# Hot-swap fan module for a 1U fabric interconnect

**Who and why**
Data-centre technicians must replace a failed cooling module from the aisle while the switch runs. They will have one cross-head driver.

**Goals**
- Each module removes 250 W at 15 K air rise, against 100 Pa in the host, even with any one motor stopped. Air leaves toward the aisle.
- An electrical fault in one motor leaves the others running.
- Every motor reports its speed; module status shows from the aisle.
- No loose parts and no cables to handle in a swap.
- Inserted upside down, it must not reach the contacts.

**Host interfaces** (from chassis face, bay centreline and bay floor)
- Bay: 93 mm wide, 42 mm high. The host's roof and walls are plain steel.
- M3 thread in the chassis face, 53.4 mm right, 8.1 mm up. Free face beside the bay there: 14 mm wide, 18 mm high.
- Socket for a 1.6 mm card, 2 x 11 contacts at 2.54 mm: centred, 7.5 mm up, mouth 110.5 mm deep.
- Two holes for 3 mm guide pins, 56 mm apart, level with the socket, starting 122.3 mm deep. The bay's rear is open above 15 mm.
- Supply 12 V, at most 3.5 A.

**Limits**
- Depth behind the chassis face: 150 mm. Projection into the aisle: 25 mm.
- Mass: 550 g.
- Pull by hand: 100 N without damage, also with the module still fastened.
- Insertion force: 60 N.
- Radio shielding: contact with the bay all round, at most 12 mm apart. Air openings at most 6 mm across, which also keeps fingers out.
- Exhaust air up to 50 °C. Plastic parts over 4 g: UL 94 V-0.

**Business**
- 50,000 modules a year.
- Built cost: 45 US dollars at most.

**Design reasoning**

**Air with one motor dead**

Removing 250 W at 15 K takes 250 / (1.2 × 1005 × 15) = 13.8 l/s of air at 20 °C, against 100 Pa and with one motor stopped. The bay takes two 40 mm axial fans side by side, not three.

One rotor of this size gives about 15.1 l/s free and 285 Pa shut. With two single-rotor fans and one stopped, a straight fan curve leaves 15.1 × (1 − 100/285) = 9.8 l/s, and some of that runs back through the dead fan. Flaps would stop the backflow but not supply the missing air.

I therefore put two rotors in series in each fan. A sound fan then shuts at 570 Pa and gives 15.1 × (1 − 100/570) = 12.5 l/s at 100 Pa. The finger guard on its inlet takes about 28 Pa more, which leaves 15.1 × (1 − 128/570) = 11.7 l/s. The half-stopped fan still has one 285 Pa stage, so it resists backflow and has to add the missing 2.1 l/s, of which I estimate 1.4. The front grille isn't counted yet: 13.1 l/s leaves its 1,450 mm² of openings at 9 m/s, a dynamic pressure of about 49 Pa. The second rotor turns against the first and recovers its swirl. Four 8.4 W motors draw 33.6 W, or 2.8 A. Each has its own electronic fuse on the interface board, set to 1.2 A. A shorted motor then takes 1.2 A beside 3 × 0.7 A for the others, 3.3 A in all, until its fuse latches off.

**A 40 mm fan in a 42 mm bay**

A 1 mm floor and a 40 mm fan make 41 mm. A full lid would make 42 mm and leave no sliding clearance. The case is therefore an open-topped tray, 92 mm wide and 41 mm high, and the bay's roof closes it over the fans. Two straps cover only the ends, ahead of the fans and behind them.

From front to rear there are the grille, a short plenum, the fans from 33 to 89 mm, and the board, which ends at 119 mm. The fans stand between tabs folded up from the floor. These are 56.8 mm apart for 56 mm of fan and a 0.5 mm baffle, so the fans drop in with 0.3 mm of play. Four M3 x 60 screws through the lower fan holes draw the tabs up.

**Two stages in one frame**

Each fan is two 28 mm housings, back to back, with the motor bases, on three struts each, in the middle. Hooks on the inlet half catch in the outlet half. The bore widens by 0.6 degrees for moulding, which leaves 0.42 to 0.60 mm round the blade tips. The inlet rotor has five blades and the outlet rotor four.

Housings and impellers are PBT with 30% glass, V-0. Neither impeller's blades overlap along the axis, so a two-plate mould will do. At 200,000 impellers a year the moulds are worth having. I buy the motors, with their ball bearings and drivers, and mould the rest of the fan, which serves the cost aim.

Air would slip back round the frames, so a 0.5 mm baffle of spring steel covers the fans' inlet faces out to the tray walls. It is also the finger guard: the rotors coast after removal, and through open inlets a finger would reach their blades. Its hexagons are 5.1 mm across flats, 5.9 mm across corners, with 0.6 mm webs that would bend for good in soft sheet. The blades run 5 mm from its outer face, the least that ISO 13857 asks behind such openings, with nothing left for tolerance. Only the rotor's round nose comes nearer, to 2 mm. Notches keep the leads off the steel edges.

**Finding the socket blind**

The tray has about 0.5 mm of play to each side in the bay, too much for a card edge alone. Two 3 mm guide pins taper to 0.6 mm over their last 3 mm, so they take up 1.2 mm. They are at full diameter in their holes 2.5 mm before the card reaches the socket. The board then floats 0.4 mm to each side, and 0.4 mm upward, on shoulder screws.

Upside down, a tab on the rear strap meets the socket first. The module stops about 11 mm proud and the card touches nothing.

**Closing the seam**

The module is fastened at one ear only, so a compressed gasket behind the faceplate would get no even pressure. Sprung stainless fingers on all four sides of the faceplate wipe the bay instead. They stand 1.35 mm proud and flatten to the 0.5 mm gap. They are 0.05 mm thick, which keeps insertion light.

The grille has hexagons 4.68 mm across flats, 5.40 mm across corners. Their webs are 1.02 mm, about the sheet's thickness, which suits piercing.

**One screw and one handle**

A captive M3 screw sits in a turned ferrule flared into the ear. A spring lifts it by 5 mm when it is free, so that its tip clears the chassis. Driven home, it has 3.6 mm of full thread in the chassis.

If someone pulls with 100 N before undoing it, the ear bends over the 7.7 mm from screw to its root: 100 × 7.7 / (15.1 × 1.2² / 6) = 212 MPa. Soft DC01 steel can yield below that, so the 1.2 mm front plate is S355.

The handle is 4 mm stainless rod on 23 mm centres, in the free strip left of the grille. As a simple beam its bar sees 100 × 23 / 4 / 6.28 = 92 MPa, against about 200 MPa yield. It leaves nearly 15 mm of finger depth.

**Making 50,000 a year**

Tray, straps and grille box are 1 mm zinc-plated DC01 from progressive dies. Threads are drawn collars in the sheet, which saves loose nuts. Casting would add machining, and a plastic case would need a shield. At 1.5 mm the sheet parts would gain about 115 g and take the module past 550 g.

Film parts are cut on steel-rule dies. The finger strips are blanked and formed from spring strip, and the baffle is blanked from it. Screws, pins, standoffs, lamp and connectors are catalogue parts.

**Order of assembly**

1. Press each impeller on its rotor with the shaft supported, balance it, and bond the motor into its housing.
2. Hook the halves together, lay and tape the leads, and stick the baffle across both fans, with the leads in its notches.
3. Fit pins and standoffs to the tray, lower the fans in and drive the long screws. Add the board.
4. Weld the front plate to the grille box; fit ferrule, overlay, captive screw, handle, lamp and fingers.
5. Slide the faceplate into the tray, screw it, tie the leads and fit both straps.

**Check against the brief**

- Cooling with one motor stopped: missed. I estimate 13.1 l/s, before the grille's loss, against 13.8, and thinner air at 50 °C needs 15.2. Before release it needs motors with a higher top speed, still to be worked out with that loss, and used only when one has stopped, so that the other three stay within 3.5 A. The model still has the 8.4 W motors. Air direction: met, from the open rear out through the grille.
- Motor fault isolation: met with the 8.4 W motors, by four electronic fuses, at 3.3 of 3.5 A with one motor shorted, which leaves 0.2 A for the fuse's tolerance; their limit has to be set again for the faster ones. Wire fuses could melt too late: a short would first pull down the 3.5 A supply that all four motors share.
- Speed reports and status: met, by four tachometer leads and a two-colour lamp.
- Bay: met, 92 x 41 mm over the sheet; the fingers compress. The ear takes 12.2 of the 14 mm beside it and 15.1 of the 18 mm in height.
- Host thread, socket and guide holes: met by position, with the tray centred in the bay: screw 53.4 mm right and 7.6 + 0.5 = 8.1 mm up, card 7.3 to 7.7 mm up and 8.5 mm into the socket, pins 56 mm apart and 7.5 mm up; blind mating to be tested.
- Depth: met, 136.3 of 150 mm. Projection: met, 20.2 of 25 mm.
- Current: met with the 8.4 W motors, 2.8 A at rated load; to be checked with the faster ones, at start-up and with one stopped.
- Mass: estimated 476 g, to be weighed.
- Pull of 100 N: to be tested. Handle and ear hold in a straight pull, but on a fastened module the off-centre handle also twists the ear, a stress still to be worked out.
- Insertion force: to be tested; estimated at up to 50 N.
- Contact spacing: met, 4.85 mm along the sides and about 9.8 mm round the corners, of 12 mm.
- Air openings: met, 5.4 mm at the grille and 5.9 mm at the fans' inlets, of 6 mm.
- Upside-down insertion: met, by the stop tab.
- Swap: met, one captive screw and no cables.
- V-0: met by the housings, impellers and FR4 board; the other plastic parts weigh under 4 g.
- Exhaust air at 50 °C: to be tested, with the motor mounts.
- Cost: not costed. Die-formed sheet, threads in the sheet and moulded fans serve it.

Some weak spots stay open. If both rotors of one fan stop, air runs back through it and I estimate only 7.8 l/s. The handle is 39 mm off centre, so a pull also twists the module against the bay. The finger guard costs about 0.8 l/s, which the faster motors must make up, and how far a push bends it toward the blades is to be tested. Any bend leaves less than 5 mm, so the blades must first be set further back. The motor bases' first critical speed is estimated at 21,000 rpm in hot air, against 15,800 running and more with the faster motors, and needs a test.

design.py (build123d, millimetres) builds the pieces and their assembly, and ends with product, the parts list, where each made piece names the folder of its shop programs. Its other words: bodies: what moves as one, the first standing still; joins: how the copies of a body hold; joints: a tree, each at 0 in the pose drawn; flexible: thin and springy; stops: copies that meet at the end of a range; springs: their two ends; cables: drawn only; order: each copy with the way it comes from, and how far; show: about six seconds of the product at work; stands: false if it is held, hung or bolted down; mounted: what a wall, door or bench holds; set: formed after fitting; hosted: borne by the machine named in part_of; part_of: the larger machine; in_place: wound, tied or threaded where it sits; yearly: how many are made in a year; spec: the ratings, loads, sizes and flows of such a product; turn: leaves its place by turning; tools: tool points with their payload. Part 1 of 2:

FILE: design.py
"""Hot-swap twin fan module for a 1U fabric interconnect."""

import math

from build123d import *


# Case. Heights count from the tray's underside, depths from the face of the grille.
W, H, D = 92, 41, 119
T, R = 1, 0.8  # sheet, and inside radius of all its bends
BEND = T + R
SEAM = 19  # front edge of tray and front strap
STRAP_END, STRAP_LEG = 30, 3.2
REAR_STRAP = 91  # its front edge
LUG_Y, LUG_W, LUG_H = 103.5, 13, 9.5  # the rear strap's lugs
GAP = 0.15  # between edges that butt
RELIEF, EDGE_R = 1.2, 0.5  # beside a tab; at cut corners
SLOT_Y, SLOT_Z, SLOT_W, SLOT_H = 110, 15, 3, 11  # in the right wall
TAIL, TAIL_R = 0.5, 2  # flat before the bend of the tabs on the rear edges, and their corners
STOP_W, STOP_H = 20, 11  # upside down, this tab of the rear strap strikes the host's socket

# Two guide pins on tabs of the tray enter the host's holes 2.5 before the card enters its socket
GUIDE_X, GUIDE_TAB_W, GUIDE_TAB_H, GUIDE_HOLE = 28, 13, 13.5, 3.5
GUIDE_D, GUIDE_L, GUIDE_POINT, GUIDE_TAPER, GUIDE_HEAD, GUIDE_HEAD_H = 3, 16, 0.6, 3, 5.2, 0.7
GUIDE_SHANK = GUIDE_HOLE + 0.08  # its ribs bite into the tab

# Flush screws, M3 in drawn collars
M3, M3_CLEAR, COLLAR_H = 3, 3.3, 1.1
SINK_D, SINK_CONE, FLUSH_L = 5.6, 120, 4
TOP_SCREW_X, TOP_SCREW_Y = 21, 23
SIDE_SCREW_Y, SIDE_SCREW_Z = 24.3, 13.2  # about mid-height
LUG_SCREW_Z = 35.5

# Grille box: four flanges that joggle into the tray
FLANGE_END = 28.5
JOG = 30
JOG_FLAT = (T - (2 * R + T) * (1 - math.cos(math.radians(JOG)))) / math.sin(math.radians(JOG))
JOG_START = SEAM - (2 * R + T) * math.sin(math.radians(JOG)) - JOG_FLAT * math.cos(math.radians(JOG))
FLANGE_RUN = [(-90, R), JOG_START - BEND, (-JOG, R), JOG_FLAT, (JOG, R), FLANGE_END - SEAM]
CORNER = BEND + EDGE_R  # corner relief
WING = (BEND + 0.7, JOG_START - 0.6)  # depths between which the flanges close the corners
HEX_AF, HEX_PITCH, HEX_COLUMNS, HEX_ROWS = 4.68, 5.7, 13, 6
FIELD_H = (HEX_ROWS - 1) * HEX_PITCH + HEX_AF

# EMI finger strips
FOIL, FOIL_R, OVERBEND = 0.05, 0.25, 4  # overbent to grip the land
FINGER_PITCH, SLIT_W, SLIT_L = 4.85, 0.45, 6.6
LONG_FINGERS, SHORT_FINGERS = 17, 7
FINGER_Y, LAND = 9.5, 8.5  # the hooks grip a land between two rows of slots
HOOK_SLOT_W, HOOK_SLOT_L, SLOT_R = 5.2, 1.5, 0.5
HOOK_SLOTS = [sorted(FINGER_Y + s * y for y in (LAND / 2, LAND / 2 + HOOK_SLOT_L)) for s in (-1, 1)]
CREST_R, FLANK_ANGLE, FOOT = 8, 30, LAND / 2 + 0.15  # a low arch, which springs back even when it is pressed flat
FLANK = (FOOT - CREST_R * math.sin(math.radians(FLANK_ANGLE))) / math.cos(math.radians(FLANK_ANGLE))
CREST = CREST_R * (1 - math.cos(math.radians(FLANK_ANGLE))) + FLANK * math.sin(math.radians(FLANK_ANGLE))
ARCH_RUN = [(-FLANK_ANGLE, CREST_R), FLANK]
HOOK_RUN = [(FLANK_ANGLE - 90, FOIL_R), 0.65, (-95, FOIL_R), 1.1]  # down the slot and square under the land
LIFT = CREST + FOIL  # the tray's underside stands on the lower fingers

# Front plate and overlay
PLATE_T, PLATE_INSET, FILM_INSET, FILM, LABEL = 1.2, 0.3, 0.6, 0.25, 0.1
EAR_X, EAR_Z, PLATE_R = 59, 15.7, 1.5
WINDOW_W, WINDOW_H = 66, 34
HANDLE_X, HANDLE_SPAN, HANDLE_OUT, HANDLE_D, HANDLE_R = -39.2, 23, 17, 4, 5
HANDLE_THREAD, HANDLE_TAP, HANDLE_DRILL, HANDLE_DEEP, HANDLE_HOLE, HANDLE_SCREW_L = 2.5, 7, 2.05, 9, 2.9, 8
HANDLE_AT = [(HANDLE_X, H / 2 + s * HANDLE_SPAN / 2) for s in (-1, 1)]
LAMP_AT, LAMP_HOLE, BEZEL_D, BEZEL_H, LED_D = (39.2, 24.2), 6.4, 8, 1.2, 5  # 5 mm LED holder
LED_SEAT, LED_FLANGE, LED_LEG, LED_PITCH = -4.4, 5.9, 4, 2.54

# Captive screw, M3; heights count from the back of the ear
SCREW_AT, TRAVEL = (53.4, 7.6), 5
FERRULE_D, FERRULE_H, FERRULE_EDGE = 7, 8.4, 0.2
FERRULE_SHANK, FERRULE_HOLE, RIM_BORE, FLARE = 6, 6.1, 5, 0.45
POCKET_D, WEB_Z, WEB, WEB_HOLE, RING_BORE = 5.3, 5, 0.5, 3.2, 4.2
RING_D, RING_T, RING_SLIT, NECK_D, TIP_Z = 3.8, 0.5, 0.3, 2.3, 0.2  # the screw floats 0.25 and goes 3.6 into the host's thread
POINT_D, POINT_L, SPIGOT_D, SPIGOT_L = 0.6, 1.2, 4, 2.6  # its cone point finds that thread, and a shoulder centres it in the spring
HEAD_D, HEAD_H, HEAD_Z = 7.4, 3, FERRULE_H + TRAVEL
SPRING_D, SPRING_WIRE, SPRING_COILS, SPRING_FREE = 5, 0.4, 3.5, 9
SPRING_L = HEAD_Z - WEB_Z - WEB

# Fans: frame 40, holes on 32. Lengths count from the joint between the two housings.
FAN, FAN_HOLES, HALF, FAN_R = 40, 32, 28, 4
FAN_X, FAN_Y, FAN_Z = 20.8, 61, T + FAN / 2
BORE_R, DUCT_R, DRAFT = 18.85, 21.2, 0.6
POCKET, NOTCH = (3.5, 13), (16.5, 26)  # cored corners, from and to
BOSS_R, BOSS_L = 3.5, 7
FAN_HOLE, CORE_HOLE = 3.5, 4  # through the bosses and through the corners
CHANNEL_R, CHANNEL = 20.1, (8, 9.2, 13)  # for the leads: floor; inner edge at the middle and at the ends, outer edge
HOOK_AT, HOOK_W, HOOK_T, HOOK_L = 12.5, 4, 0.8, 6.5
BARB, BARB_L, BARB_SLOPE, BARB_PULL = 0.4, 1.4, 0.15, 0.04  # the barbs' sloping faces draw the joint shut
HUB_R, BASE_T, STRUT_H, STRUT_W, LEAD_STRUT_W, LEAD_ANGLE = 11, 1.6, 3, 2, 6, 57
RIB_FROM, RIB_H = 3.4, 4  # ribs tie the struts to the bearing seat, and keep the motor's rocking above its top speed
GROOVE_W, GROOVE_H = 4, 1.2
TUBE_D, SEAT_R, SEAT_H, CUP_R, CUP_Z, CUP_END = 6, 4.6, 4.5, 9.5, 6.3, 24.5
TUBE_PLAY, SEAT_LEAD = 0.04, 0.3  # the bearing tube slides into its seat and is bonded with epoxy
CUP_SEAT, GRIP, KNURL = 3, 0.08, 0.2  # length and interference of the rotor cup's seat, and of its knurl
NOSE_T, TIP_R, BLADE_W = 2, 18.5, 1.6
DIMPLE_D, DIMPLE_H, GATE_D = 4, 0.4, 2.4  # in the middle of the nose, round the stub of the gate
TRIM_R, TRIM_W, TRIM_H, PUTTY_ARC = 7.5, 1.6, 1, 60  # groove in the nose for balancing putty; 60 degrees of it correct 0.2 g mm
INLET_BLADES = (5, CUP_Z, 23.5, (0, 9, 20, 33, 49))  # count, from, to, twist at even steps
OUTLET_BLADES = (4, CUP_Z, 22, (64, 43, 26, 12, 0))
TAB_H, TAB_FOOT, TAB_TOP, TAB_OUT, TAB_HOLE, FAN_SCREW_L = 8.7, 5, 15.3, 19.7, 3.4, 60  # across, from a fan's axis
TAB_R, TAB_SHOULDER, TAB_WINDOW = 2, BEND + 0.7, 10
TAB_PLAY = 0.3  # lets the fans drop in between the tabs; their screws then draw the tabs up to them
BAFFLE_T, MOUTH_R, GUARD_AF, LEAD_WAY = 0.5, 19.2, 5.1, 1.5  # sheet on the fans' inlet faces against air running back; its hexagons keep fingers out
LEADS_AT, LEADS_SIZE = (-11.3, 19), (5.2, 5)  # its notch for a fan's leads, about the fan's axis, stands clear of them
TAPE_W, TAPE_Z, TAPE_TOP, TAPE_SIDE = 10.5, 21.6, 7, 12.5
TIE_X, TIE_Y, TIE_Z, BUNDLE_D, TIE_W, TIE_T, TIE_HEAD = 38, 97, 33, 3.4, 2.5, 1, (5, 4.7, 3.6)  # keep the leads from the intakes
WALL_LABEL, STRAP_LABEL, FAN_LABEL, LABEL_R = (51, 35), (26, 6.5), (11.5, 27), 0.8

# Interface board with a card edge, 2 x 11 at 2.54 pitch
BOARD_W, BOARD_L, BOARD_T, BOARD_Y, STANDOFF_H = 86, 24, 1.6, 107, 6
EDGE_W, EDGE_L, EDGE_ROOM, EDGE_PITCH, KEY_X, KEY_W = 32.8, 9, 5, 2.54, -1.27, 1.6
EDGE_LEAD, EDGE_LEAD_L = 1.2, 3.3  # lead-in at its corners
POSTS, POST_D = [(-26.5, 6), (26.5, 6), (0, -8)], 6
POST_SHANK, POST_FLARE = 4.2, 5.2  # the standoffs stand on their shoulders, and are flared flush under the tray
FLOAT, SHOULDER_D, POST_HEAD_D, POST_THREAD_L = 0.4, 4, 6, 4  # on its shoulder screws the board floats to each side and upward
POST_SLOT = (SHOULDER_D + 2 * FLOAT, SHOULDER_D + 0.2)
GUIDE_Z = STANDOFF_H + (BOARD_T + FLOAT) / 2
PLUG_PITCH, PLUG_H, PIN_HOLE = 2, 8, 0.75
FAN_PLUGS, LAMP_PLUG = [(-39, 0), (39, 0)], (33, 5)
FUSES, FUSE_W, FUSE_H = [(-30, -6), (-22, -6), (22, -6), (30, -6)], 3, 0.9  # one for each motor
WIRE = 0.9  # AWG 26, 0.14 mm2


def folded(start, heading, run, t=T):
    """Section of a sheet along its middle; run lists flats (a length) and bends (angle, inside radius)."""
    with BuildSketch() as section:
        with BuildLine():
            ends = []
            for side in (-t / 2, t / 2):
                way = Vector(1, 0).rotate(Axis.Z, heading)
                at = first = Vector(start) + way.rotate(Axis.Z, 90) * side
                for step in run:
                    if isinstance(step, tuple):
                        edge = JernArc(at, way, step[1] + t / 2 - side * math.copysign(1, step[0]), step[0])
                    else:
                        edge = Line(at, at + way * step)
                    at, way = edge @ 1, edge % 1
                ends.append((first, at))
            for pair in zip(*ends):
                Line(*pair)
        make_face()
    return section.sketch


def box_between(x0, x1, y0, y1, z0, z1):
    return Solid.make_box(abs(x1 - x0), abs(y1 - y0), abs(z1 - z0), Plane((min(x0, x1), min(y0, y1), min(z0, z1))))


def turned(*outline):
    """A body of revolution about z through (radius, height) corners."""
    with BuildPart() as body:
        with BuildSketch(Plane.XZ):
            Polygon(*outline, align=None)
        revolve(axis=Axis.Z)
    return body.part


def collar():
    """A drawn collar behind a sheet whose outer face lies on z = 0."""
    return Solid.make_cylinder((M3 + T) / 2, COLLAR_H, Plane.XY.offset(-T - COLLAR_H))


def hooks(fingers):
    """Every second finger of a strip has hooks."""
    return [(k - fingers // 2) * FINGER_PITCH for k in range(0, fingers, 2)]


def hexagons():
    """Column, row, x and z of the grille's holes about its middle."""
    return [(c, r, (c - HEX_COLUMNS // 2) * HEX_PITCH * math.cos(math.pi / 6), (r - (HEX_ROWS - 1 + c % 2) / 2) * HEX_PITCH)
            for c in range(HEX_COLUMNS) for r in range(HEX_ROWS + c % 2)]


def pins(at, ways):
    return [(at[0], at[1] + (k - (ways - 1) / 2) * PLUG_PITCH) for k in range(ways)]


# Flanges of the grille box: distance from the middle, half width at the root and at the corners, fingers, screws
LONG_FLANGE = (H / 2, W / 2 - CORNER, W / 2 - R, LONG_FINGERS, (TOP_SCREW_X, TOP_SCREW_Y))
SHORT_FLANGE = (W / 2, H / 2 - CORNER, H / 2 - T - GAP, SHORT_FINGERS, (SIDE_SCREW_Z, SIDE_SCREW_Y))
# Fan tabs of the tray: depth of the root, the way they lie in the flat, x of the corners (foot, top, top, foot), holes
TAB_SHAPES = [([TAB_FOOT - FAN_X, TAB_TOP - FAN_X, FAN_X - TAB_TOP, FAN_X - TAB_FOOT], [s * (FAN_X - FAN_HOLES / 2) for s in (-1, 1)]),
              *[(sorted(s * (FAN_X + x) for x in (TAB_FOOT, TAB_TOP, TAB_OUT, TAB_OUT)), [s * (FAN_X + FAN_HOLES / 2)]) for s in (-1, 1)]]
# Long screws clamp both halves of each fan between the front tabs and the rear ones
TABS = [(root, way, *shape) for root, way in ((FAN_Y - HALF - TAB_PLAY - BEND, 1), (FAN_Y + HALF + BAFFLE_T + BEND, -1)) for shape in TAB_SHAPES]
FAN_SEATS, NUT_SEATS = ([Pos(x, root + way * face, FAN_Z - FAN_HOLES / 2) * Rot(90, 0, 0) for root, way, _, holes in TABS if way == side for x in holes]
                        for side, face in ((1, R), (-1, BEND)))
GUIDE_SEATS = [Pos(s * GUIDE_X, D + TAIL + R, GUIDE_Z) * Rot(-90, 0, 0) for s in (-1, 1)]
WALL_SCREWS = [(SIDE_SCREW_Y, H / 2 - SIDE_SCREW_Z), (SIDE_SCREW_Y, H / 2 + SIDE_SCREW_Z), (LUG_Y, LUG_SCREW_Z)]
WALL_SEATS = [Pos(s * W / 2, y, z) * Rot(0, 90 * s, 0) for y, z in WALL_SCREWS for s in (-1, 1)]
FLOOR_SEATS = [Pos(s * TOP_SCREW_X, TOP_SCREW_Y, 0) * Rot(180, 0, 0) for s in (-1, 1)]
STRAP_SEATS = [Pos(s * TOP_SCREW_X, TOP_SCREW_Y, H) for s in (-1, 1)]


def tail_tab(width, height):
    """A tab turned up behind the rear edge of a sheet that lies on z = 0."""
    with BuildPart() as tab:
        with BuildSketch(Plane.YZ):
            add(folded((D, T / 2), 0, [TAIL, (90, R), height - BEND]))
        extrude(amount=width / 2, both=True)
        fillet(tab.edges().filter_by(Axis.Y).group_by(Axis.Z)[-1], TAIL_R)
    return tab.part


def make_tray():
    with BuildPart() as tray:
        with BuildSketch(Plane.XZ.offset(-SEAM)):
            add(folded((T / 2 - W / 2, H), -90, [H - BEND, (90, R), W - 2 * BEND, (90, R), H - BEND]))
        extrude(amount=SEAM - D)
        add(box_between(-W, W, 0, STRAP_END + GAP, H - STRAP_LEG - GAP, H), mode=Mode.SUBTRACT)  # room for the straps
        add(box_between(-W, W, REAR_STRAP - GAP, D, H - T, H), mode=Mode.SUBTRACT)
        with BuildSketch(Plane.YZ.offset(W / 2)):
            with Locations((SLOT_Y, SLOT_Z)):
                RectangleRounded(SLOT_W, SLOT_H, T)
        extrude(amount=-T, mode=Mode.SUBTRACT)
        with Locations(*WALL_SEATS, *FLOOR_SEATS):
            CounterSinkHole(M3_CLEAR / 2, SINK_D / 2, T, SINK_CONE)
        with Locations(*[Pos(x, BOARD_Y + y) * Rot(180, 0, 0) for x, y in POSTS]):
            CounterSinkHole(POST_SHANK / 2, POST_FLARE / 2, T, 90)
        for root, way, (x0, x1, x2, x3), _ in TABS:
            add(box_between(x0 - RELIEF, x3 + RELIEF, root - way * R, root + way * TAB_WINDOW, 0, T), mode=Mode.SUBTRACT)
            with BuildPart():
                with BuildSketch(Plane.YZ.offset(x0)):
                    add(folded((root - way * R, T / 2), 90 - 90 * way, [R, (90 * way, R), TAB_H - BEND]))
                extrude(amount=x3 - x0)
                with BuildSketch(Plane.XZ) as outline:
                    Polygon((x0, 0), (x3, 0), (x3, TAB_SHOULDER), (x2, TAB_H), (x1, TAB_H), (x0, TAB_SHOULDER), align=None)
                    fillet(outline.vertices().group_by(Axis.Y)[-1], TAB_R)
                extrude(amount=-D, mode=Mode.INTERSECT)
        with Locations(*FAN_SEATS):
            Hole(TAB_HOLE / 2, T)
        with Locations(*NUT_SEATS):
            add(collar())
            Hole(M3 / 2, T + COLLAR_H)
        with GridLocations(2 * GUIDE_X, 0, 2, 1):
            add(tail_tab(GUIDE_TAB_W, GUIDE_TAB_H))
        with Locations(*GUIDE_SEATS):
            Hole(GUIDE_HOLE / 2, T)
    return tray.part


def make_front_strap():
    with BuildPart() as strap:
        with BuildSketch(Plane.XZ.offset(-SEAM)):
            add(folded((T / 2 - W / 2, H - STRAP_LEG), 90, [STRAP_LEG - BEND, (-90, R), W - 2 * BEND, (-90, R), STRAP_LEG - BEND]))
        extrude(amount=SEAM - STRAP_END)
        with Locations(*STRAP_SEATS):
            CounterSinkHole(M3_CLEAR / 2, SINK_D / 2, T, SINK_CONE)
    return strap.part


def make_rear_strap():
    root = W / 2 - T - BEND
    with BuildPart() as strap:
        add(box_between(-W / 2, W / 2, REAR_STRAP, D, H - T, H))
        fillet(strap.edges().filter_by(Axis.Z), T / 2)
        for s in (-1, 1):
            add(box_between(s * (root - R), s * W, LUG_Y - LUG_W / 2 - RELIEF, LUG_Y + LUG_W / 2 + RELIEF, 0, H), mode=Mode.SUBTRACT)
        with BuildSketch(Plane.XZ.offset(-LUG_Y)):
            add(folded((1.5 * T - W / 2, H - LUG_H), 90, [LUG_H - BEND, (-90, R), 2 * root, (-90, R), LUG_H - BEND]))
        extrude(amount=LUG_W / 2, both=True)
        with Locations(Pos(0, 0, H) * Rot(0, 180, 0)):
            add(tail_tab(STOP_W, STOP_H))
        with Locations(*[seat * Pos(0, 0, -T) for seat in WALL_SEATS[-2:]]):
            add(collar())
            Hole(M3 / 2, T + COLLAR_H)
    return strap.part


def flange(reach, root, wing, fingers, screw):
    with BuildPart() as part:
        with BuildSketch(Plane.YZ):
            add(folded((T / 2, reach - CORNER), 90, [CORNER - BEND, *FLANGE_RUN]))
        extrude(amount=root, both=True)
        add(box_between(-wing, wing, *WING, reach - T, reach))
        with BuildSketch(Plane.XY.offset(reach)):
            for front, back in HOOK_SLOTS:
                with Locations(*[(x, (front + back) / 2) for x in hooks(fingers)]):
                    RectangleRounded(HOOK_SLOT_W, back - front, SLOT_R)
        extrude(amount=-2 * T, mode=Mode.SUBTRACT)
        with Locations(*[(s * screw[0], screw[1], reach - T) for s in (-1, 1)]):
            add(collar())
            Hole(M3 / 2, T + COLLAR_H)
    return part.part


def make_grille_box():
    """About the middle of its face."""
    with BuildPart() as box:
        with BuildSketch(Plane.XZ):
            with Locations(*[(x, z) for _, _, x, z in hexagons()]):
                RegularPolygon(HEX_AF / 2, 6, major_radius=False)
            Rectangle(W, FIELD_H, mode=Mode.INTERSECT)
            with Locations(*[(x, z - H / 2) for x, z in HANDLE_AT]):
                Circle(HANDLE_HOLE / 2)
            with Locations((LAMP_AT[0], LAMP_AT[1] - H / 2)):
                Circle(LAMP_HOLE / 2)
        holes = extrude(amount=-T, mode=Mode.PRIVATE)
        add(box_between(CORNER - W / 2, W / 2 - CORNER, 0, T, CORNER - H / 2, H / 2 - CORNER))
        for turn, sizes in ((0, LONG_FLANGE), (90, SHORT_FLANGE)):
            with Locations(Rot(0, turn, 0), Rot(0, turn + 180, 0)):
                add(flange(*sizes))
        with BuildSketch(Plane.XZ):  # the corner reliefs have round roots
            with GridLocations(W - 2 * CORNER + EDGE_R, H - 2 * CORNER + EDGE_R, 2, 2):
                Rectangle(EDGE_R, EDGE_R)
            with GridLocations(W - 2 * BEND, H - 2 * BEND, 2, 2):
                Circle(EDGE_R, mode=Mode.SUBTRACT)
        extrude(amount=-T)
        add(holes, mode=Mode.SUBTRACT)
    return box.part


def face_outline(inset):
    """Corners of the front plate, with its ear."""
    left, right, top = inset - W / 2, W / 2 - inset, H - inset
    return [(left, inset), (EAR_X - inset, inset), (EAR_X - inset, EAR_Z - inset), (right, EAR_Z - inset), (right, top), (left, top)]


def face_sheet(inset, thickness, handle_hole, lamp_hole, screw_hole):
    with BuildPart() as sheet:
        with BuildSketch() as sketch:
            Polygon(*face_outline(inset), align=None)
            fillet(sketch.vertices(), PLATE_R)
            with Locations((0, H / 2)):
                RectangleRounded(WINDOW_W, WINDOW_H, EDGE_R, mode=Mode.SUBTRACT)
            for places, d in ((HANDLE_AT, handle_hole), ([LAMP_AT], lamp_hole), ([SCREW_AT], screw_hole)):
                with Locations(*places):
                    Circle(d / 2, mode=Mode.SUBTRACT)
        extrude(amount=thickness)
    return sheet.part


def make_front_plate():
    with BuildPart() as plate:
        add(face_sheet(PLATE_INSET, PLATE_T, HANDLE_HOLE, LAMP_HOLE, FERRULE_HOLE))
        with Locations(Pos(*SCREW_AT) * Rot(180, 0, 0)):
            CounterSinkHole(FERRULE_HOLE / 2, FERRULE_SHANK / 2 + FLARE, PLATE_T, 90)  # takes the ferrule's flare
    return plate.part


OVERLAY_HOLES = (HANDLE_D + 1, LAMP_HOLE + 0.6, FERRULE_D + 1.2)


def make_overlay():
    return face_sheet(FILM_INSET, FILM, *OVERLAY_HOLES)


def make_handle():
    half = HANDLE_SPAN / 2
    with BuildPart() as handle:
        with BuildLine(Plane.YZ):
            FilletPolyline((-half, 0), (-half, HANDLE_OUT), (half, HANDLE_OUT), (half, 0), radius=HANDLE_R)
        with BuildSketch():
            with Locations((0, -half)):
                Circle(HANDLE_D / 2)
        sweep()
        with Locations((0, -half), (0, half)):
            Hole(HANDLE_THREAD / 2, HANDLE_TAP)
            Hole(HANDLE_DRILL / 2, HANDLE_DEEP)
    return handle.part

def finger_strip(fingers):
    """Along x, over the middle of the land."""
    with BuildPart() as strip:
        for run, width, places in ((ARCH_RUN, fingers * FINGER_PITCH - SLIT_W, [0]), (ARCH_RUN + HOOK_RUN, FINGER_PITCH - SLIT_W, hooks(fingers))):
            with BuildSketch(*[Plane.YZ.offset(x) for x in places]):
                add(folded((0, CREST + FOIL / 2), 0, run, FOIL))
                mirror(about=Plane.YZ)
            extrude(amount=width / 2, both=True)
        with BuildSketch():
            with GridLocations(FINGER_PITCH, 0, fingers - 1, 1):
                SlotOverall(SLIT_L, SLIT_W, rotation=90)
        extrude(amount=2 * CREST, mode=Mode.SUBTRACT)
    return strip.part


def make_long_finger_strip():
    return finger_strip(LONG_FINGERS)


def make_short_finger_strip():
    return finger_strip(SHORT_FINGERS)

def ferrule(flare):
    bore, shank, body, edge = RIM_BORE / 2, FERRULE_SHANK / 2, FERRULE_D / 2, FERRULE_EDGE
    end = [(bore, 1.1 * FLARE), (bore + 1.1 * FLARE, 0), (shank + FLARE, 0), (shank, FLARE)] if flare else [(bore, 0), (shank, 0)]
    return turned(*end, (shank, PLATE_T), (body, PLATE_T), (body, FERRULE_H - edge), (body - edge, FERRULE_H), (POCKET_D / 2, FERRULE_H),
                  (POCKET_D / 2, WEB_Z + WEB), (WEB_HOLE / 2, WEB_Z + WEB), (WEB_HOLE / 2, WEB_Z),
                  (RING_BORE / 2, WEB_Z), (RING_BORE / 2, PLATE_T), (bore, PLATE_T))


def make_ferrule():
    return ferrule(flare=True)


def tube(outer, inner, length):
    return turned((inner / 2, 0), (outer / 2, 0), (outer / 2, length), (inner / 2, length))


def make_screw_spring():
    return tube(SPRING_D, SPRING_D - 2 * SPRING_WIRE, SPRING_L)


def make_retaining_washer():
    """Split, so that it opens over the thread while the screw is pressed home."""
    with BuildPart() as washer:
        add(tube(RING_D, NECK_D + 0.1, RING_T))
        add(box_between(0, RING_D, -RING_SLIT / 2, RING_SLIT / 2, 0, RING_T), mode=Mode.SUBTRACT)
    return washer.part


def cross_recess(top, across):
    with BuildPart() as recess:
        with BuildSketch(Plane.XY.offset(top)):
            Rectangle(across, across / 5)
            Rectangle(across / 5, across)
        extrude(amount=-across / 2)
        add(turned((0, top), (0, top - across / 2), (across / 6, top - across / 2), (across / 2, top)), mode=Mode.INTERSECT)
    return recess.part


def pan_screw(d, length, head, high):
    with BuildPart() as screw:
        Cylinder(head / 2, high, align=(Align.CENTER, Align.CENTER, Align.MIN))
        fillet(screw.edges().group_by(Axis.Z)[-1], high / 2)
        add(turned((0, 0), (0, -length), (0.38 * d, -length), (d / 2, 0.12 * d - length), (d / 2, 0)))
        add(cross_recess(high, 0.55 * head), mode=Mode.SUBTRACT)
    return screw.part


def make_captive_screw():
    with BuildPart() as screw:
        with Locations((0, 0, HEAD_Z)):
            add(pan_screw(SPIGOT_D, SPIGOT_L, HEAD_D, HEAD_H))
        add(turned((0, TIP_Z), (POINT_D / 2, TIP_Z), (M3 / 2, TIP_Z + POINT_L), (M3 / 2, WEB_Z - RING_T), (NECK_D / 2, WEB_Z - RING_T), (NECK_D / 2, HEAD_Z), (0, HEAD_Z)))
    return screw.part


def make_flush_screw():
    head = (SINK_D - M3) / 2 / math.tan(math.radians(SINK_CONE / 2))
    with BuildPart() as screw:
        add(turned((0, 0), (0, -FLUSH_L), (M3 / 2 - 0.3, -FLUSH_L), (M3 / 2, 0.3 - FLUSH_L), (M3 / 2, -head), (SINK_D / 2, 0)))
        add(cross_recess(0, 2.8), mode=Mode.SUBTRACT)
    return screw.part


def make_fan_screw():
    return pan_screw(M3, FAN_SCREW_L, 6, 2.4)


def make_handle_screw():
    return pan_screw(HANDLE_THREAD, HANDLE_SCREW_L, 5, 2.1)


def make_board_screw():
    """Its shoulder's end lies on z = 0."""
    with BuildPart() as screw:
        with Locations((0, 0, BOARD_T + FLOAT)):
            add(pan_screw(M3, BOARD_T + FLOAT + POST_THREAD_L, POST_HEAD_D, 2))
        add(Solid.make_cylinder(SHOULDER_D / 2, BOARD_T + FLOAT))
    return screw.part


def make_standoff():
    """Its flared end lies on z = 0."""
    flare = (POST_FLARE - POST_SHANK) / 2
    return turned((POST_SHANK / 2, 0), (POST_FLARE / 2, 0), (POST_SHANK / 2, flare), (POST_SHANK / 2, T), (POST_D / 2, T), (POST_D / 2, STANDOFF_H),
                  (M3 / 2, STANDOFF_H), (M3 / 2, (POST_SHANK - M3) / 2))


def make_guide_pin():
    """Its head bears on z = 0."""
    return turned((0, -GUIDE_HEAD_H), (GUIDE_HEAD / 2, -GUIDE_HEAD_H), (GUIDE_HEAD / 2, 0), (GUIDE_SHANK / 2, 0), (GUIDE_SHANK / 2, T), (GUIDE_D / 2, T),
                  (GUIDE_D / 2, GUIDE_L - GUIDE_TAPER), (GUIDE_POINT / 2, GUIDE_L), (0, GUIDE_L))


def make_lamp_holder():
    """Its legs snap behind the panel and round the LED's flange."""
    face, barrel, bore, groove, end = PLATE_T + FILM, LAMP_HOLE / 2 - 0.05, LED_D / 2 + 0.02, LED_FLANGE / 2 + 0.02, LED_SEAT - 1.8
    with BuildPart() as holder:
        add(turned((bore, LED_SEAT), (groove, LED_SEAT), (groove, LED_SEAT - 1), (bore, LED_SEAT - 1), (groove - 0.1, end), (barrel, end),
                   (barrel + 0.25, LED_SEAT - 1), (barrel + 0.4, -T - 0.4), (barrel + 0.4, -T), (barrel, -T), (barrel, face),
                   (BEZEL_D / 2, face), (BEZEL_D / 2, face + BEZEL_H - 0.4), (BEZEL_D / 2 - 0.4, face + BEZEL_H), (bore + 0.4, face + BEZEL_H), (bore, 0)))
        for turn in (0, 90):  # slits free four snap legs
            add(box_between(-BEZEL_D, BEZEL_D, -0.5, 0.5, end, T / 2).rotate(Axis.Z, turn), mode=Mode.SUBTRACT)
    return holder.part


def make_status_led():
    """Its flange's front lies on z = 0."""
    with BuildPart() as led:
        Cylinder(LED_D / 2, 7.6, align=(Align.CENTER, Align.CENTER, Align.MIN))
        fillet(led.edges().group_by(Axis.Z)[-1], LED_D / 2 - 0.05)
        Cylinder(LED_FLANGE / 2, 1, align=(Align.CENTER, Align.CENTER, Align.MAX))
        with GridLocations(0, LED_PITCH, 1, 3):
            Box(0.5, 0.5, 1 + LED_LEG, align=(Align.CENTER, Align.CENTER, Align.MAX))
    return led.part


def duct(radius):
    return Solid.make_cylinder(radius, HALF)


def cone(radius, z0, z1, draft=DRAFT):
    """A drafted cylinder that has this radius at z0 and widens toward z1."""
    return turned((0, z0), (radius, z0), (radius + abs(z1 - z0) * math.tan(math.radians(draft)), z1), (0, z1))


def coring(x0, x1, z0, z1, floor=DUCT_R):
    """What a side slide takes out of the housing's top, down to the duct."""
    with BuildPart() as pocket:
        with BuildSketch(Plane.XZ.offset(-FAN / 2)):
            with Locations(((x0 + x1) / 2, (z0 + z1) / 2)):
                Rectangle(abs(x1 - x0), z1 - z0)
        extrude(amount=FAN / 4, taper=DRAFT)
        add(duct(floor), mode=Mode.SUBTRACT)
    return pocket.part


def lead_line(side):
    """Its x runs out along the strut that carries the motor's leads."""
    return Rot(0, 0, 90 - side * (90 - LEAD_ANGLE))


def housing(side, hooked):
    """One half of a fan's frame. The leads leave at the top corner on that side of x; hooked: it takes the other half's hooks."""
    hole, out = FAN_HOLES / 2, FAN / 2 + 1
    taped = {} if hooked else {0: (-out, 0), 270: (-TAPE_SIDE, out)}  # the corner under the lead tape stays full
    with BuildPart() as half:
        with BuildSketch():
            RectangleRounded(FAN, FAN, FAN_R)
        extrude(amount=HALF)
        for turn in (0, 90, 180, 270):
            with Locations(Rot(0, 0, turn)):
                add(coring(-hole, hole, HOOK_L if hooked and turn % 180 else POCKET[0], POCKET[1]), mode=Mode.SUBTRACT)
                add(coring(*taped.get(turn, (-out, out)), *NOTCH), mode=Mode.SUBTRACT)
        with BuildSketch(Plane.XY.offset(HALF)):
            with GridLocations(FAN_HOLES, FAN_HOLES, 2, 2):
                Circle(BOSS_R)
        extrude(amount=-BOSS_L)
        with GridLocations(FAN_HOLES, FAN_HOLES, 2, 2):
            add(cone(CORE_HOLE / 2, NOTCH[0] + 1, 0), mode=Mode.SUBTRACT)
            Hole(FAN_HOLE / 2, HALF)
        add(box_between(side * (CHANNEL[2] - 1), side * (hole - 0.3), hole + 0.9, FAN, 0, NOTCH[0] + 1), mode=Mode.SUBTRACT)
        for edge, end in zip(CHANNEL, (NOTCH[0] + 1, HALF + 1)):
            add(coring(side * edge, side * CHANNEL[2], -1, end, CHANNEL_R), mode=Mode.SUBTRACT)
        add(cone(BORE_R, 0, HALF), mode=Mode.SUBTRACT)
        # motor base on three struts
        add(turned((TUBE_D / 2, 0), (HUB_R, 0), (HUB_R, STRUT_H), (HUB_R - BASE_T, STRUT_H), (HUB_R - BASE_T, BASE_T),
                   (SEAT_R, BASE_T), (SEAT_R, SEAT_H), (TUBE_D / 2 + SEAT_LEAD, SEAT_H), (TUBE_D / 2, SEAT_H - SEAT_LEAD)))
        for turn, width in ((0, LEAD_STRUT_W), (120, STRUT_W), (240, STRUT_W)):
            with Locations(lead_line(side) * Rot(0, 0, turn)):
                add(box_between(HUB_R - 1, BORE_R + 0.3, -width / 2, width / 2, 0, STRUT_H))
                add(box_between(RIB_FROM, HUB_R - 0.6, -width / 2, width / 2, 0, RIB_H))
        with Locations(lead_line(side)):
            add(box_between(SEAT_R + 2, CHANNEL_R + 0.1, -GROOVE_W / 2, GROOVE_W / 2, 0, GROOVE_H), mode=Mode.SUBTRACT)
            for start, floor in ((SEAT_R + 2, 0), (SEAT_R + 0.2, BASE_T)):  # the leads' window, and the coring of the wide rib
                add(box_between(start, HUB_R - 2, -GROOVE_W / 2, GROOVE_W / 2, floor, RIB_H), mode=Mode.SUBTRACT)
    return half.part


HOOK_PLACES = [Rot(0, 0, turn) * Pos(FAN / 2, s * HOOK_AT) for turn in (0, 180) for s in (-1, 1)]


def make_inlet_housing():
    catch, tip = BARB_PULL - HOOK_L, -HOOK_L - BARB_L
    with BuildPart() as inlet:
        add(housing(1, hooked=False))
        with BuildSketch(*[Plane(place * Location(Plane.XZ)) for place in HOOK_PLACES]):
            Polygon((0, 0), (-HOOK_T, 0), (-HOOK_T, catch), (-HOOK_T - BARB, catch - BARB_SLOPE), (-HOOK_T, tip), (0, tip), align=None)
        extrude(amount=HOOK_W / 2, both=True)
    return inlet.part


def make_outlet_housing():
    with BuildPart() as outlet:
        add(housing(-1, hooked=True))
        with Locations(*HOOK_PLACES):
            add(box_between(-HOOK_T, 0, -HOOK_W / 2 - 0.1, HOOK_W / 2 + 0.1, 0, HOOK_L + 1), mode=Mode.SUBTRACT)
    return outlet.part


def blade_levels(blades):
    _, low, high, twist = blades
    return [Plane.XY.offset(low + (high - low) * k / (len(twist) - 1)).rotated((0, 0, angle)) for k, angle in enumerate(twist)]


def under_blade(blades):
    """The wedge between a blade's middle surface and the hub's mouth, which the mould's core fills."""
    levels, lean = blade_levels(blades), math.copysign(1, blades[3][-1] - blades[3][0])
    corners = [(2, 0), (FAN, 0), (FAN, 4 * FAN * lean), (2, 8 * lean)]
    wedge = Solid.make_loft([Wire.make_polygon([(level * Pos(*corner)).position for corner in corners]) for level in levels])
    return wedge - levels[-1] * Pos(0, lean * BLADE_W / 2) * Rot(3 * lean, 0, 0) * box_between(-9 * FAN, 9 * FAN, 0, 9 * FAN * lean, -FAN, FAN)


def trim_ring(arc=360):
    """The balancing groove in an impeller's nose, or a part of it."""
    with BuildPart() as ring:
        with BuildSketch(Plane.XZ):
            with Locations((TRIM_R, CUP_END + NOSE_T - TRIM_H / 2)):
                Rectangle(TRIM_W, TRIM_H)
        revolve(axis=Axis.Z, revolution_arc=arc)
    return ring.part


def make_balancing_putty():
    return trim_ring(PUTTY_ARC)


def impeller(blades):
    """Both turn anticlockwise about their own z, and so against each other."""
    with BuildPart() as blade:
        for level in blade_levels(blades):
            with BuildSketch(level):
                with Locations((CUP_R, 0)):
                    Rectangle(FAN / 2 - CUP_R, BLADE_W, align=(Align.MIN, Align.CENTER))
        loft()
        add(duct(TIP_R), mode=Mode.INTERSECT)
        add(under_blade(blades) & cone(HUB_R + 0.05, CUP_Z, CUP_END, 1))  # there the hub's draft runs the other way
    with BuildPart() as wheel:
        with BuildSketch(Plane.XY.offset(CUP_Z)):
            Circle(HUB_R)
        extrude(amount=CUP_END + NOSE_T - CUP_Z, taper=1)
        fillet(wheel.edges().group_by(Axis.Z)[-1], NOSE_T)
        with PolarLocations(0, blades[0]):
            add(blade.part)
        add(Solid.make_cylinder(CUP_R - GRIP / 2, CUP_END), mode=Mode.SUBTRACT)
        add(cone(CUP_R + GRIP, CUP_END - CUP_SEAT, 0, 1), mode=Mode.SUBTRACT)
        add(trim_ring(), mode=Mode.SUBTRACT)
        with Locations((0, 0, CUP_END + NOSE_T - DIMPLE_H)):
            add(tube(DIMPLE_D, GATE_D, DIMPLE_H), mode=Mode.SUBTRACT)
    return wheel.part


def make_inlet_impeller():
    return impeller(INLET_BLADES)


def make_outlet_impeller():
    return impeller(OUTLET_BLADES)


def make_motor_stator():
    """Bearing tube, driver board and wound core; the leads start from a block on x."""
    tube_r = (TUBE_D - TUBE_PLAY) / 2
    with BuildPart() as stator:
        add(turned((1.55, 0.3), (tube_r, 0.3), (tube_r, SEAT_H), (CUP_R, SEAT_H), (CUP_R, SEAT_H + 0.8), (3.5, SEAT_H + 0.8),
                   (3.5, CUP_Z + 1), (CUP_R - 2.2, CUP_Z + 1), (CUP_R - 2.2, CUP_END - 3), (1.55, CUP_END - 3)))
        add(box_between(SEAT_R + 2.2, HUB_R - 2.2, 0.1 - GROOVE_W / 2, GROOVE_W / 2 - 0.1, 0.1, SEAT_H))
    return stator.part


def make_motor_rotor():
    """Shaft, and steel cup with its ring magnet."""
    with BuildPart() as rotor:
        add(turned((0, 1), (1.5, 1), (1.5, CUP_END - 2), (CUP_R - 1.8, CUP_END - 2), (CUP_R - 1.8, CUP_Z), (CUP_R, CUP_Z), (CUP_R, CUP_END), (0, CUP_END)))
        chamfer(rotor.edges().group_by(Axis.Z)[-1], 0.3)
        with PolarLocations(CUP_R - GRIP / 2, 24):  # straight knurl
            add(box_between(-0.2, KNURL / 2, -0.15, 0.15, CUP_END - CUP_SEAT, CUP_END - 0.5))
    return rotor.part


TAPE_RUN = [FAN / 2 - FAN_R - TAPE_TOP, (-90, FAN_R), FAN / 2 - FAN_R - TAPE_SIDE]


def make_lead_tape():
    with BuildPart() as tape:
        with BuildSketch():
            add(folded((TAPE_TOP, FAN / 2 + LABEL / 2), 0, TAPE_RUN, LABEL))
        extrude(amount=TAPE_W / 2, both=True)
    return tape.part


def make_cable_tie():
    """Drawn round a bundle that runs along z, its tail cut off."""
    with BuildPart() as tie:
        add(tube(BUNDLE_D + 2 * TIE_T, BUNDLE_D, TIE_W))
        with Locations((0, (BUNDLE_D + TIE_HEAD[2]) / 2 + TIE_T / 2, TIE_W / 2)):
            Box(TIE_HEAD[0], TIE_HEAD[2], TIE_HEAD[1])
    return tie.part


def baffle_openings():
    """What one fan's mouth and leads take out of the baffle, about the fan's axis."""
    places = [(c * HEX_PITCH * math.cos(math.pi / 6), (r + c % 2 / 2) * HEX_PITCH) for c in range(-4, 5) for r in range(-4, 5)]
    with BuildPart() as openings:
        with BuildSketch():
            with Locations(*[place for place in places if math.hypot(*place) < FAN / 2 + 1 and math.dist(place, LEADS_AT) > HEX_PITCH]):
                RegularPolygon(GUARD_AF / 2, 6, major_radius=False)
            Circle(MOUTH_R, mode=Mode.INTERSECT)
            with Locations(LEADS_AT):
                RectangleRounded(*LEADS_SIZE, LABEL_R)
        extrude(amount=BAFFLE_T)
    return openings.part


BAFFLE_HOLES = [(x, -FAN_HOLES / 2) for _, holes in TAB_SHAPES for x in holes]


def make_baffle():
    """Baffle and finger guard in one; the leads are laid in from the top."""
    side = FAN_X + FAN / 2
    with BuildPart() as baffle:
        with BuildSketch() as sketch:
            Rectangle(W - 2 * (T + GAP), FAN)
            fillet(sketch.vertices().group_by(Axis.Y)[0], T)
            fillet(sketch.vertices().group_by(Axis.Y)[-1], LABEL_R)
            with Locations(*BAFFLE_HOLES):
                Circle(FAN_HOLE / 2, mode=Mode.SUBTRACT)
        extrude(amount=BAFFLE_T)
        with Locations(*[Pos(s * FAN_X, 0, 0) * Rot(0, 0, turn) for s, turn in ((-1, 0), (1, -90))]):
            add(baffle_openings(), mode=Mode.SUBTRACT)
        add(box_between(side, side + LEAD_WAY, CHANNEL[2] - 1, FAN, 0, BAFFLE_T), mode=Mode.SUBTRACT)  # way in to the right fan's notch
    return baffle.part


def label(size):
    with BuildPart() as film:
        with BuildSketch():
            RectangleRounded(*size, LABEL_R)
        extrude(amount=LABEL)
    return film.part


def make_wall_label():
    return label(WALL_LABEL)


def make_strap_label():
    return label(STRAP_LABEL)


def make_fan_label():
    return label(FAN_LABEL)


def board_outline():
    """The card edge stands between two notches for the host's socket, and has lead-in corners and a key slot."""
    back, root, card = BOARD_L / 2, BOARD_L / 2 - EDGE_L, EDGE_W / 2
    right = [(BOARD_W / 2, -back), (BOARD_W / 2, back), (card + EDGE_ROOM, back), (card + EDGE_ROOM, root), (card, root), (card, back - EDGE_LEAD_L), (card - EDGE_LEAD, back)]
    key = [(KEY_X + s * KEY_W / 2, y) for s, y in ((1, back), (1, root), (-1, root), (-1, back))]
    return [*right, *key, *[(-x, y) for x, y in reversed(right)]]


BOARD_R = 0.7


def make_board():
    with BuildPart() as board:
        with BuildSketch() as sketch:
            Polygon(*board_outline(), align=None)
            fillet(sketch.vertices(), BOARD_R)
            with Locations(*POSTS):
                SlotOverall(*POST_SLOT, mode=Mode.SUBTRACT)
            with Locations(*pins(FAN_PLUGS[0], 8), *pins(FAN_PLUGS[1], 8), *pins(LAMP_PLUG, 3)):
                Circle(PIN_HOLE / 2, mode=Mode.SUBTRACT)
        extrude(amount=BOARD_T)
    return board.part


def connector(ways):
    """A 2 mm header with its crimp plug in it."""
    with BuildPart() as pair:
        Box(4.5, ways * PLUG_PITCH + 1.9, PLUG_H - 2, align=(Align.CENTER, Align.CENTER, Align.MIN))
        Box(3.4, ways * PLUG_PITCH + 0.8, PLUG_H, align=(Align.CENTER, Align.CENTER, Align.MIN))
        with Locations(*pins((0, 0), ways)):
            Cylinder(0.3, 3.4, align=(Align.CENTER, Align.CENTER, Align.MAX))
    return pair.part


def make_motor_connector():
    return connector(8)


def make_lamp_connector():
    return connector(3)


def make_electronic_fuse():
    with BuildPart() as fuse:
        Box(FUSE_W, FUSE_W, FUSE_H, align=(Align.CENTER, Align.CENTER, Align.MIN))
    return fuse.part


# Places. FRONT has x across, y up and z toward the aisle; the right fan lies a quarter turn from the left one.
BASE = Pos(0, 0, LIFT)
FRONT = BASE * Rot(90, 0, 0)
MIDDLE = BASE * Pos(0, 0, H / 2)
LANDS = [MIDDLE * Rot(0, turn, 0) * Pos(0, FINGER_Y, reach / 2) for turn, reach in ((0, H), (180, H), (90, W), (270, W))]
CAPTIVE = FRONT * Pos(*SCREW_AT)
OUTLETS = [BASE * Pos(s * FAN_X, FAN_Y, FAN_Z) * Rot(90, 0, 0) * Rot(0, 0, turn) for s, turn in ((-1, 0), (1, -90))]
INLETS = [place * Rot(0, 180, 0) for place in OUTLETS]
MOTORS = [place * lead_line(side) for pair in zip(INLETS, OUTLETS) for place, side in zip(pair, (1, -1))]

BOARD = BASE * Pos(0, BOARD_Y, STANDOFF_H)
ON_BOARD = BOARD * Pos(0, 0, BOARD_T)
HALVES = [place for pair in zip(INLETS, OUTLETS) for place in pair]
TIES = [BASE * Pos(s * TIE_X, TIE_Y, TIE_Z) * Rot(90, 0, 0) for s in (-1, 1)]

if __name__ == "__main__":
    long_strip, short_strip, flush_screw, fan_screw = make_long_finger_strip(), make_short_finger_strip(), make_flush_screw(), make_fan_screw()
    inlet, outlet, stator, rotor = make_inlet_housing(), make_outlet_housing(), make_motor_stator(), make_motor_rotor()
    inlet_impeller, outlet_impeller = make_inlet_impeller(), make_outlet_impeller()

    assembly = Compound(children=[
        BASE * make_tray(),  # Tray-1
        BASE * make_front_strap(),  # Front strap-1
        BASE * make_rear_strap(),  # Rear strap-1
        MIDDLE * make_grille_box(),  # Grille box-1
        FRONT * make_front_plate(),  # Front plate-1
        FRONT * Pos(0, 0, PLATE_T) * make_overlay(),  # Overlay-1
        FRONT * Pos(HANDLE_X, H / 2, PLATE_T) * make_handle(),  # Handle-1
        *[FRONT * Pos(x, z, -T) * Rot(180, 0, 0) * make_handle_screw() for x, z in HANDLE_AT],  # Handle screw
        *[place * long_strip for place in LANDS[:2]],  # Long finger strip
        *[place * short_strip for place in LANDS[2:]],  # Short finger strip
        CAPTIVE * make_ferrule(),  # Ferrule-1
        CAPTIVE * Pos(0, 0, WEB_Z + WEB) * make_screw_spring(),  # Screw spring-1
        CAPTIVE * make_captive_screw(),  # Captive screw-1
        CAPTIVE * Pos(0, 0, WEB_Z - RING_T) * make_retaining_washer(),  # Retaining washer-1
        FRONT * Pos(*LAMP_AT) * make_lamp_holder(),  # Lamp holder-1
        FRONT * Pos(*LAMP_AT, LED_SEAT) * make_status_led(),  # Status LED-1
        *[BASE * seat * flush_screw for seat in WALL_SEATS + FLOOR_SEATS + STRAP_SEATS],  # Flush screw
        *[place * inlet for place in INLETS],  # Inlet housing
        *[place * outlet for place in OUTLETS],  # Outlet housing
        *[place * stator for place in MOTORS],  # Fan motor
        *[place * rotor for place in HALVES],  # Motor rotor
        *[place * inlet_impeller for place in INLETS],  # Inlet impeller
        *[place * outlet_impeller for place in OUTLETS],  # Outlet impeller
        *[BASE * seat * fan_screw for seat in FAN_SEATS],  # Fan screw
        *[place * make_balancing_putty() for place in HALVES],  # Balancing putty
        BASE * Pos(0, FAN_Y + HALF + BAFFLE_T, FAN_Z) * Rot(90, 0, 0) * make_baffle(),  # Baffle-1
        *[place * make_cable_tie() for place in TIES],  # Cable tie
        *[BASE * seat * make_guide_pin() for seat in GUIDE_SEATS],  # Guide pin
        *[place * Pos(0, 0, TAPE_Z) * make_lead_tape() for place in INLETS],  # Lead tape
        *[place * Pos(1.5, FAN / 2, 1.5) * Rot(-90, 0, 0) * make_fan_label() for place in INLETS],  # Fan label
        BASE * Pos(0, 24.3, H) * make_strap_label(),  # Strap label-1
        BASE * Pos(W / 2, 61.5, H / 2) * Rot(90, 90, 0) * make_wall_label(),  # Wall label-1
        *[BASE * Pos(x, BOARD_Y + y) * make_standoff() for x, y in POSTS],  # Standoff
        BOARD * make_board(),  # Board-1
        *[BOARD * Pos(*at) * make_board_screw() for at in POSTS],  # Board screw
        *[ON_BOARD * Pos(*at) * make_motor_connector() for at in FAN_PLUGS],  # Motor connector
        ON_BOARD * Pos(*LAMP_PLUG) * make_lamp_connector(),  # Lamp connector-1
        *[ON_BOARD * Pos(*at) * make_electronic_fuse() for at in FUSES],  # Electronic fuse
    ])


def at(place, *point):
    return list((place * Pos(*point)).position)


def way(place, *direction):
    return list((place * Pos(*direction)).position - place.position)


def in_tie(fan, radius, turn):
    """Where a lead passes through a fan's cable tie."""
    return ["frame", at(TIES[fan] * Rot(0, 0, turn), radius, 0, TIE_W / 2), [0, 1, 0]]


def fan_wire(fan, half, core):
    """From a motor along its strut, back through the channel and the tie and down into its plug; cores: ground, 12 V, tachometer, PWM."""
    motor, inlet, pin = MOTORS[2 * fan + half], INLETS[fan], 4 * half + core
    across = (core - 1.5) * WIRE
    x, y = sum(CHANNEL[1:]) / 2 + across, 17.9 + half * WIRE - across / 4
    return {"d": WIRE, "finish": ("black plastic", "grey plastic", "white plastic", "green plastic")[core], "through": [
        ["frame", at(motor, HUB_R - 2.2, across, GROOVE_H / 2), way(motor, 1, 0, 0)],
        ["frame", at(motor, BORE_R, across, GROOVE_H / 2), way(motor, 1, 0, 0)],
        *[["frame", at(inlet, x, y, z), [0, 1, 0]] for z in (5, HALF)],
        in_tie(fan, (BUNDLE_D - WIRE) / 2, 45 * pin),
        ["frame", at(ON_BOARD, *pins(FAN_PLUGS[fan], 8)[pin], PLUG_H), [0, 0, -1]]]}


def lamp_wire(core):
    """From the LED along the right fan, through the baffle's slot and the tie to its plug; cores: green cathode, anode, amber cathode."""
    beside = FAN_X + (FAN + WIRE) / 2 + LABEL
    return {"d": WIRE, "finish": ("green plastic", "black plastic", "grey plastic")[core], "through": [
        ["frame", at(FRONT, LAMP_AT[0], LAMP_AT[1] + (core - 1) * LED_PITCH, LED_SEAT - 1 - LED_LEG), [0, 1, 0]],
        *[["frame", at(BASE, beside, y, z + (core - 1) * WIRE), [0, 1, 0]] for y, z in ((FAN_Y - HALF - 3, LAMP_AT[1]), (FAN_Y + HALF + BAFFLE_T, TIE_Z))],
        in_tie(1, WIRE / 2, 120 * core),
        ["frame", at(ON_BOARD, *pins(LAMP_PLUG, 3)[(1, 0, 2)[core]], PLUG_H), [0, 0, -1]]]}


def made(name, material, finish, **more):
    return {name: {"folder": name.lower().replace(" ", "_"), "material": material, "finish": finish, **more}}


def copies(name, *numbers):
    return [f"{name}-{n}" for n in numbers]


def put(names, direction, travel=40):
    return {"put": [names] if isinstance(names, str) else names, "from": direction, "travel": travel}


def thread(male, d, pitch, z0, z1):
    return [{"male": male, "d": d, "pitch": pitch, "from": [0, 0, z0], "to": [0, 0, z1]}]


UP, DOWN, FORE, AFT, LEFT, RIGHT = [0, 0, 1], [0, 0, -1], [0, -1, 0], [0, 1, 0], [-1, 0, 0], [1, 0, 0]
STEEL, PBT = "steel DC01", "PBT-GF30 V0"
# The two stages of a fan lie in series: each passes its whole 32 CFM and gives half of its 570 Pa. The host's PWM runs the outlet stage at 12,200 rpm.
MOTOR = ("brushless fan motor 12 V 8.4 W, 15800 rpm, anticlockwise seen on the cup, outer rotor 19, knurled cup, ball bearings, PWM and tachometer, "
         "AWG 26 leads, for one stage of a fan 40 x 56, 32 CFM 285 Pa")
STRIPS = copies("Long finger strip", 1, 2) + copies("Short finger strip", 1, 2)
ROTORS = {"left inlet rotor": "Inlet impeller-1", "left outlet rotor": "Outlet impeller-1", "right inlet rotor": "Inlet impeller-2", "right outlet rotor": "Outlet impeller-2"}


def half_steps(kind, n, m, side):
    """The impeller is pressed on while an anvil in the bearing tube carries the shaft's end, so that the bearings take no load.
    The rotor is then balanced to G6.3 with putty in the nose and on the cup's rim, and the motor slid into its seat and bonded."""
    rotor = [{"put": [f"Fan motor-{m}", f"Motor rotor-{m}"]}, put(f"{kind} impeller-{n}", side), put(f"Balancing putty-{m}", side, 10)]
    return {"group": f"{kind} {n}", "steps": [{"group": f"motor {m}", "steps": rotor}, {"put": [f"{kind} housing-{n}"]}, put(f"@motor {m}", side)]}


def fan_steps(n):
    return {"group": f"fan {n}", "steps": [
        half_steps("Inlet", n, 2 * n - 1, AFT), half_steps("Outlet", n, 2 * n, FORE), {"put": [f"@Outlet {n}"]}, put(f"@Inlet {n}", AFT, 20),
        put(f"Lead tape-{n}", way(INLETS[n - 1], 1, 1, 0), 15), put(f"Fan label-{n}", way(INLETS[n - 1], 0, 1, 0), 15)]}


product = {
    "name": "Hot-swap twin fan module", "yearly": 50000, "part_of": "1U fabric interconnect", "stands": False, "mounted": ["Tray-1"],
    "pieces": {
        **made("Tray", STEEL, "zinc steel"), **made("Front strap", STEEL, "zinc steel"), **made("Rear strap", STEEL, "zinc steel"),
        **made("Grille box", STEEL, "zinc steel"), **made("Front plate", "structural steel S355", "zinc steel"),
        **made("Overlay", "PC", "#62848f plastic"),
        **made("Handle", "stainless steel 304", "stainless steel"),
        **made("Long finger strip", "stainless spring steel 301", "stainless steel", flexible=True),
        **made("Short finger strip", "stainless spring steel 301", "stainless steel", flexible=True),
        **made("Ferrule", "stainless steel 304", "stainless steel", set=True),
        **made("Screw spring", "stainless steel 304", "stainless steel"),
        **made("Inlet housing", PBT, "#3c3c3e plastic"), **made("Outlet housing", PBT, "#3c3c3e plastic"),
        **made("Inlet impeller", PBT, "black plastic"), **made("Outlet impeller", PBT, "black plastic"),
        **made("Wall label", "PET", "white plastic"), **made("Strap label", "PET", "white plastic"), **made("Fan label", "PET", "#d8d8d8 plastic"),
        **made("Baffle", "stainless spring steel 301", "stainless steel"),
        **made("Board", "FR4", "green plastic"),
        "Fan motor": {"bought": MOTOR, "material": "steel, copper and brass", "finish": "steel", "grams": 17},
        "Motor rotor": {"bought": MOTOR, "material": "steel and ferrite", "finish": "steel", "grams": 11},
        "Captive screw": {"bought": "captive panel screw M3, cross recess, necked, cone point", "material": "stainless steel", "finish": "stainless steel", "hosted": True,
                          "threads": thread(True, M3, 0.5, WEB_Z - RING_T, TIP_Z + POINT_L)},
        "Retaining washer": {"bought": "nylon split retaining clip for M3 screws", "material": "nylon", "finish": "white plastic", "flexible": True},
        "Flush screw": {"bought": "low countersunk screw M3 x 4, 120 degrees, cross recess, with locking patch", "material": "steel", "finish": "zinc steel",
                        "threads": thread(True, M3, 0.5, -0.8, -FLUSH_L)},
        "Fan screw": {"bought": "pan head screw DIN 7985 M3 x 60, cross recess, with locking patch", "material": "steel", "finish": "zinc steel",
                      "threads": thread(True, M3, 0.5, 0, -FAN_SCREW_L)},
        "Handle screw": {"bought": "ISO7045 M2.5x8 with locking patch"},
        "Board screw": {"bought": "shoulder screw M3, shoulder 4 x 2, pan head, cross recess, with locking patch", "material": "steel", "finish": "zinc steel",
                        "threads": thread(True, M3, 0.5, 0, -POST_THREAD_L)},
        "Standoff": {"bought": "flare-in standoff M3 x 5, body 6, knurled shank for 1 mm sheet", "material": "steel", "finish": "zinc steel", "set": True,
                     "threads": thread(False, M3, 0.5, STANDOFF_H, T)},
